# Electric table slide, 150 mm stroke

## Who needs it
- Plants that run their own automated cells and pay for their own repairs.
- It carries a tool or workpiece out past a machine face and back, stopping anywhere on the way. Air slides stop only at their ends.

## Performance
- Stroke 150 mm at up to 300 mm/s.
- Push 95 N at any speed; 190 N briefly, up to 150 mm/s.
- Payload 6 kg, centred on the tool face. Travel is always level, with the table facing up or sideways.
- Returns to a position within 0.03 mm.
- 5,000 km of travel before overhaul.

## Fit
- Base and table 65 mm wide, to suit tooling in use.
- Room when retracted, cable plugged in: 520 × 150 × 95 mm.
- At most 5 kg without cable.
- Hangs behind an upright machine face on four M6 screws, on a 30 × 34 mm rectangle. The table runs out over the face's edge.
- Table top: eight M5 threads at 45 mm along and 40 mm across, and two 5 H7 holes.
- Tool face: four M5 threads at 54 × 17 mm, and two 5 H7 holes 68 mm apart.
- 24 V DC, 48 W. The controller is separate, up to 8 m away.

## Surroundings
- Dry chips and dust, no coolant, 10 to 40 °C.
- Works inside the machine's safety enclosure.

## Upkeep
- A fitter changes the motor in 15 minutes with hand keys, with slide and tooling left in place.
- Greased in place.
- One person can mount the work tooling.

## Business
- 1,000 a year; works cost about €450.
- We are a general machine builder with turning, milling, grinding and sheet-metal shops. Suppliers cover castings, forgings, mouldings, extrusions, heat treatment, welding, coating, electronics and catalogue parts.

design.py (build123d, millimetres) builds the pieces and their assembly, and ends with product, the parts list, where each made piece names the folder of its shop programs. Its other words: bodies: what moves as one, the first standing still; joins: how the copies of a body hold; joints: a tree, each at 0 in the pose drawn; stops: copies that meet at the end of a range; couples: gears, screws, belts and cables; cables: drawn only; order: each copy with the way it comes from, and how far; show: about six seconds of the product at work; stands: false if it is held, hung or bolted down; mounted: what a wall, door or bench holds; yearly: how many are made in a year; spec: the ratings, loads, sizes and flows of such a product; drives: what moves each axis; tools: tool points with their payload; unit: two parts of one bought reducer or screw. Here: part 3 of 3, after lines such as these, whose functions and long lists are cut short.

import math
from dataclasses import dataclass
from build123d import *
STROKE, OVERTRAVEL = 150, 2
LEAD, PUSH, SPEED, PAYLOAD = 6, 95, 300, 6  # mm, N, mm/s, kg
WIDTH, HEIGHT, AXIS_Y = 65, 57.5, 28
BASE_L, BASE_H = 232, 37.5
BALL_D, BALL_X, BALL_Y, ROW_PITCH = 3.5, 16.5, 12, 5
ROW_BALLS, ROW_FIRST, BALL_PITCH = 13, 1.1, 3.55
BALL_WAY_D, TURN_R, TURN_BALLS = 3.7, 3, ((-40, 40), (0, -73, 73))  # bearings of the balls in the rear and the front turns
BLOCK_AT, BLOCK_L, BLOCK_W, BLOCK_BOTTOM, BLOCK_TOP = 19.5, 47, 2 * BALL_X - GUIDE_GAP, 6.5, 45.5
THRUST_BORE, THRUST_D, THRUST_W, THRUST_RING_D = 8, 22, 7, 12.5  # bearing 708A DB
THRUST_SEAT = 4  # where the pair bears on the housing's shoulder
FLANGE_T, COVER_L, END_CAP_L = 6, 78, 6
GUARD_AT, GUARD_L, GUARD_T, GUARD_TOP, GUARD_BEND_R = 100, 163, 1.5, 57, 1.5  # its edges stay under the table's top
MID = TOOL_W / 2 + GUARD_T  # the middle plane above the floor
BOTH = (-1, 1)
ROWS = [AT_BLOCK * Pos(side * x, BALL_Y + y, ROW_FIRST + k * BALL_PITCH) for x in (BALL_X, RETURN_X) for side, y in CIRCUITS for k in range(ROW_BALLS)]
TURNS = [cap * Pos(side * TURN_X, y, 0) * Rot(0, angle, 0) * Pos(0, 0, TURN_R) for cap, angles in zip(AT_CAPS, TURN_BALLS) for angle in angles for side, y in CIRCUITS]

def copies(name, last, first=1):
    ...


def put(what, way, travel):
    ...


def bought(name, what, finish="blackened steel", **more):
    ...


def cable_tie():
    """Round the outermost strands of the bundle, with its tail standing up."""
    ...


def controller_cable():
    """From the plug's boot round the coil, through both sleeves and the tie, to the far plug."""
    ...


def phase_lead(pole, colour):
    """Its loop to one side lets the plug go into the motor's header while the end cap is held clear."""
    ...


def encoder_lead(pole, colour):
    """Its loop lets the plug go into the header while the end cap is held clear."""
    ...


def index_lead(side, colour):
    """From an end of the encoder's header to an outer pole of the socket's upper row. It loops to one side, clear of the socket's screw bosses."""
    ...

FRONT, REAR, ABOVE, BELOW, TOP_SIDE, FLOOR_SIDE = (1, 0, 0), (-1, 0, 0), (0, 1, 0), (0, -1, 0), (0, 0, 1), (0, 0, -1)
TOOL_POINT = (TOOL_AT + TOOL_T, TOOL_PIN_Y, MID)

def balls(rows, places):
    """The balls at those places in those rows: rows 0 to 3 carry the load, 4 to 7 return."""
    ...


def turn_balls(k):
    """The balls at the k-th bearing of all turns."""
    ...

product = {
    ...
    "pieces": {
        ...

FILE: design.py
        **bought("Nut screw", "ISO7380 M3x10"),
        **bought("Table screw", "ISO4762 M4x12"),
        **bought("Front plate screw", "ISO4762 M4x12"),
        **bought("Hub set screw", "ISO4026 M3x4"),
        **bought("Fixing screw", "ISO4026 M4x10"),
        **bought("Motor screw", "ISO4762 M3x20"),
        **bought("Encoder screw", "ISO4762 M3x16"),
        **bought("End cap screw", "ISO4762 M3x70"),
        **bought("Socket screw", "TAPPING 2.2x6.5"),
        **bought("Adapter screw", "ISO4762 M5x14"),
        **bought("Rib screw", "ISO4762 M6x16"),
        **bought("Tool screw", "ISO4762 M5x14"),
        **bought("Guard screw", "ISO10642 M2.5x8", "zinc steel"),
        **bought("Clocking pin", "ISO2338 3x10", "steel"),
        **bought("Table pin", "ISO2338 4x10", "steel"),
        **bought("Front plate pin", "ISO2338 4x10", "steel"),
        **bought("Rib pin", "ISO2338 4x10", "steel"),
        **bought("Adapter pin", "ISO2338 5x10", "steel"),
        **bought("Tool pin", "ISO2338 5x10", "steel"),
    },
    "bodies": {
        "base": ["Base-1"],
        "table": [
            "Guide block-1", *copies("Return cap", 2), *copies("Return guide", 4), *copies("Return cap screw", 4), *copies("Ball", len(ROWS + TURNS)),
            *copies("Ball retainer", 4), *copies("Wiper", 2), *copies("Wiper plate", 2),
            "Ball nut-1", *copies("Nut screw", 4), "Table-1", *copies("Table pin", 2), *copies("Table screw", 4),
            "Front plate-1", *copies("Front plate pin", 2), *copies("Front plate screw", 3),
            "Tool plate-1", *copies("Tool pin", 2), *copies("Tool screw", 4), "Guard-1", *copies("Guard screw", 6)],
        "spindle": [
            "Ball screw-1", *copies("Thrust inner ring", 2), "Spacer-1", "Locknut-1", "Front inner ring-1", "Clip-1",
            *copies("Coupling hub", 2), *copies("Hub set screw", 3), "Coupling disc-1", "Motor rotor-1", "Encoder hub-1", "Code disc-1"],
    },
    # Screws, set screws, locknut and retainer are set with medium thread locker; screws that pass through plastic have a dry nylon patch.
    "joins": [
        ["Bumper-1", "Bearing housing-1", "press"], ["Bumper-2", "End cover-1", "press"], ["Clocking pin-1", "Bearing housing-1", "press"],
        *[[pin, host, "press"] for name, count, host in (("Table pin", 2, "Table-1"), ("Front plate pin", 2, "Table-1"), ("Tool pin", 2, "Front plate-1"), ("Adapter pin", 2, "Adapter plate-1"), ("Rib pin", 4, "Adapter plate-1")) for pin in copies(name, count)],
        ["Code disc-1", "Encoder hub-1", "glue"], ["Encoder header-1", "Encoder board-1", "solder"], ["Plug-1", "Socket-1", "snap"],
        ["Encoder plug-1", "Encoder header-1", "press"], ["Motor plug-1", "Motor header-1", "press"],
    ],
    "joints": [
        {"name": "stroke", "type": "slide", "on": "base", "moves": "table", "at": (BLOCK_AT + BLOCK_L / 2, BALL_Y, MID), "axis": FRONT, "range": [-OVERTRAVEL, STROKE + OVERTRAVEL]},
        {"name": "spindle", "type": "hinge", "on": "base", "moves": "spindle", "at": (THRUST_SEAT - THRUST_W, AXIS_Y, MID), "axis": FRONT},
    ],
    "stops": [
        {"joint": "stroke", "at": -OVERTRAVEL, "between": ["Guide block-1", "Bumper-1"]},
        {"joint": "stroke", "at": STROKE + OVERTRAVEL, "between": ["Ball nut-1", "Bumper-2"]},
    ],
    "couples": [{"follows": "spindle", "drive": "stroke", "ratio": -360 / LEAD, "between": ["Ball screw-1", "Ball nut-1"], "unit": True}],
    # 95 N asks 0.10 N m of the motor, and 190 N 0.20. The controller limits the phases to 2 A, which gives 0.27 N m (0.094 N m an ampere of peak current).
    "drives": [{"joint": "stroke", "by": ["Motor stator-1", "Motor rotor-1"], "rated": PUSH, "peak": 2 * PUSH, "speed": SPEED, "brake": False}],
    # With level travel, on its side or table up: 6 kg at the tool face, 224 ahead of the block, and the table's own weight ask 14.8 of the guide's 17.5 N m.
    "tools": [{"on": "Tool plate-1", "at": TOOL_POINT, "payload_kg": PAYLOAD}],
    # Supply and wiring. The controller stands apart; its emergency stop cuts the motor rail. It homes against the rear bumper, with no limit switch, and takes zero from the first index pulse ahead.
    #   Motor rail:   controller's chopper, 24 V, 2 A a phase -> controller cable (0.5 mm2) -> socket, upper row (3 A) -> four phase leads A, /A, B, /B -> motor plug (5 A)
    #   Encoder rail: controller, 5 V, 0.18 A -> controller cable (0.34 mm2, drops 0.19 V) -> socket, lower row -> two encoder leads -> encoder plug in J1 of the board
    #   Encoder:      sensor U1 -> line driver U2 -> four encoder leads A+, A-, B+, B- -> socket, lower row -> controller's counter, 800 a turn
    #   Index:        sensor U1 -> line driver U2 -> two index leads Z+, Z- -> socket, outer poles of the upper row -> controller, one pulse a turn
    # Socket, leads and both inner plugs are one harness, crimped and tested beforehand; the plugs pass through the end cap's window.
    "cables": [
        controller_cable(),
        cable_tie(),
        *[phase_lead(k - 1.5, colour) for k, colour in enumerate(("red", "blue", "green", "black"))],
        *[encoder_lead(k - 2.5, colour) for k, colour in enumerate(("red", "black", "yellow", "orange", "white", "blue"))],
        *[index_lead(side, colour) for side, colour in zip(BOTH, ("green", "#7a4a24"))],
    ],
    "order": [
        {"put": ["Base-1"]},
        {"put": ["Raceway-1"], "path": [(0, 0, -10), (0, 40, 0)]},
        {"put": ["Raceway-2"], "path": [(0, 0, 10), (0, 40, 0)]},
        put(copies("Raceway screw", 12), BELOW, 15),  # snug
        *[{"group": f"cap {k + 1}", "steps": [
            {"put": [f"Return cap-{k + 1}"]},
            *[put(turn_balls(k * len(TURN_BALLS[0]) + n), way, 10) for n in range(len(TURN_BALLS[k]))],
            put(copies("Return guide", 2 * k + 2, 2 * k + 1), way, 10)]} for k, way in enumerate((FRONT, REAR))],
        {"group": "carriage", "steps": [
            {"put": ["Guide block-1"]},
            put("@cap 1", REAR, 10), put("Wiper-1", REAR, 10), put("Wiper plate-1", REAR, 10), put(copies("Return cap screw", 2), REAR, 15),
            *[put(balls(range(4, 8), [k]), FRONT, BLOCK_L + 5) for k in range(ROW_BALLS)],
            put("@cap 2", FRONT, 10), put("Wiper-2", FRONT, 10), put("Wiper plate-2", FRONT, 10), put(copies("Return cap screw", 4, 3), FRONT, 15),
            # Each side is filled while it faces up, and its wires go in before the block is turned over.
            *[step for row, way in ((0, TOP_SIDE), (2, FLOOR_SIDE)) for step in (
                *[put(balls((row, row + 1), range(k, ROW_BALLS, 2)), way, 15) for k in (0, 1)], put(copies("Ball retainer", row + 2, row + 1), way, 15))]]},
        put("@carriage", FRONT, BASE_L),  # the floor-side raceway stands back, so it goes in with play
        put(copies("Gib screw", 12), FLOOR_SIDE, 15),  # each is set with the carriage before it, for an even drag; then the raceway screws are tightened
        put(["Ball screw-1", "Ball nut-1"], FRONT, BASE_L + 40),
        {"group": "housing", "steps": [{"put": ["Bearing housing-1"]}, put("Bumper-1", FRONT, 10), put("Clocking pin-1", REAR, 20)]},
        put("@housing", REAR, 50),
        put(copies("Housing screw", 4), REAR, 35),
        put(["Thrust inner ring-1", "Thrust outer ring-1"], REAR, 35),
        put(["Thrust inner ring-2", "Thrust outer ring-2"], REAR, 35),  # the wide faces of the outer rings meet, with the pair's marks in line
        put("Spacer-1", REAR, 25), put("Locknut-1", REAR, 25), put("Bearing retainer-1", REAR, 25),
        put(copies("Nut screw", 4), FRONT, BASE_L),  # tightened with the carriage at home, so that the nut settles on the screw
        put("Coupling hub-1", REAR, 15), put("Hub set screw-1", TOP_SIDE, 30),
        {"group": "end cover", "steps": [{"put": ["End cover-1"]}, put("Bumper-2", REAR, 10)]},
        put("@end cover", FRONT, 25),
        put(copies("End cover screw", 4), FRONT, 25),
        put(["Front inner ring-1", "Front outer ring-1"], FRONT, 15),
        put("Clip-1", FRONT, 10),
        put("Cover strip-1", ABOVE, 15), put(copies("Strip screw", 4), ABOVE, 15),
        {"group": "table", "steps": [
            {"put": ["Table-1"]}, put(copies("Table pin", 2), BELOW, 15), put(copies("Front plate pin", 2), FRONT, 15),
            put("Front plate-1", FRONT, 15), put(copies("Front plate screw", 3), FRONT, 25), put(copies("Tool pin", 2), FRONT, 15)]},
        put("@table", ABOVE, 60), put(copies("Table screw", 4), ABOVE, 25),
        {"group": "end cap", "steps": [{"put": ["End cap-1"]}, put("Socket-1", REAR, 10), put(copies("Socket screw", 2), REAR, 25)]},
        {"group": "board", "steps": [{"put": ["Encoder board-1"]}, put("Encoder header-1", REAR, 10)]},
        {"group": "motor unit", "steps": [
            {"put": ["Motor stator-1", *copies("Motor coil", 8), "Motor front bell-1", "Motor rear bell-1", *copies("Motor bearing", 2), "Motor rotor-1", "Motor header-1"]},
            put("Coupling hub-2", FRONT, 15), put("Hub set screw-2", BELOW, 25),
            put("Motor flange-1", FRONT, 30), put(copies("Motor screw", 4), FRONT, 35),
            put("Encoder hub-1", REAR, 10), put("Hub set screw-3", BELOW, 25), put("Code disc-1", REAR, 10),
            put("Encoder housing-1", REAR, 15), put("@board", REAR, 10), put(copies("Encoder screw", 4), REAR, 25),
            put("Motor cover-1", REAR, COVER_L + 5), put(["Motor plug-1", "Encoder plug-1"], REAR, 20),
            put("@end cap", REAR, 10), put(copies("End cap screw", 4), REAR, 80)]},
        put("Coupling disc-1", REAR, 10),
        put("@motor unit", REAR, 25),  # under light pressure the table is slid by hand until the tenon drops in: 3 mm is half a turn
        put("Fixing screw-1", BELOW, 15),
        {"group": "mount", "steps": [
            {"put": ["Adapter plate-1"]}, put(copies("Adapter pin", 2), ABOVE, 15), put(copies("Rib pin", 4), BELOW, 15),
            put(copies("Rib", 2), BELOW, 15), put(copies("Rib screw", 6), ABOVE, 30)]},
        put("@mount", BELOW, 15), put(copies("Adapter screw", 4), BELOW, 80),
        put("Tool plate-1", FRONT, 15), put(copies("Tool screw", 4), FRONT, 30),
        put("Guard-1", FRONT, GUARD_L + 20),
        put(copies("Guard screw", 3), TOP_SIDE, 15), put(copies("Guard screw", 6, 4), FLOOR_SIDE, 15),
        put("Plug-1", REAR, 15),
        put(["Plug-2", "Long marker sleeve-1", "Short marker sleeve-1"], TOP_SIDE, 50),  # they come on the cable
    ],
    "show": [
        {"move": {"stroke": STROKE}, "seconds": 1.5},
        {"move": {"stroke": STROKE / 3}, "seconds": 1},
        {"move": {"stroke": 0.8 * STROKE}, "seconds": 0.8},
        {"move": {"stroke": STROKE}, "seconds": 1.4, "steady": True},
        {"move": {"stroke": 0}, "seconds": 1.3},
    ],
    "stands": False,
    "mounted": ["Rib-1", "Rib-2"],
    "spec": {
        "grams": 4100, "volts": 24, "watts": 48, "mates": [["Motor flange-1", "NEMA 17"]],
        "loads": [
            *[{"on": "Tool plate-1", "newtons": 10 * PAYLOAD, "way": way, "at": TOOL_POINT} for way in (FLOOR_SIDE, BELOW)],
            {"on": "Tool plate-1", "newtons": PUSH, "way": REAR}, {"on": "Table-1", "newtons": 10 * PAYLOAD, "way": FLOOR_SIDE}]},
}
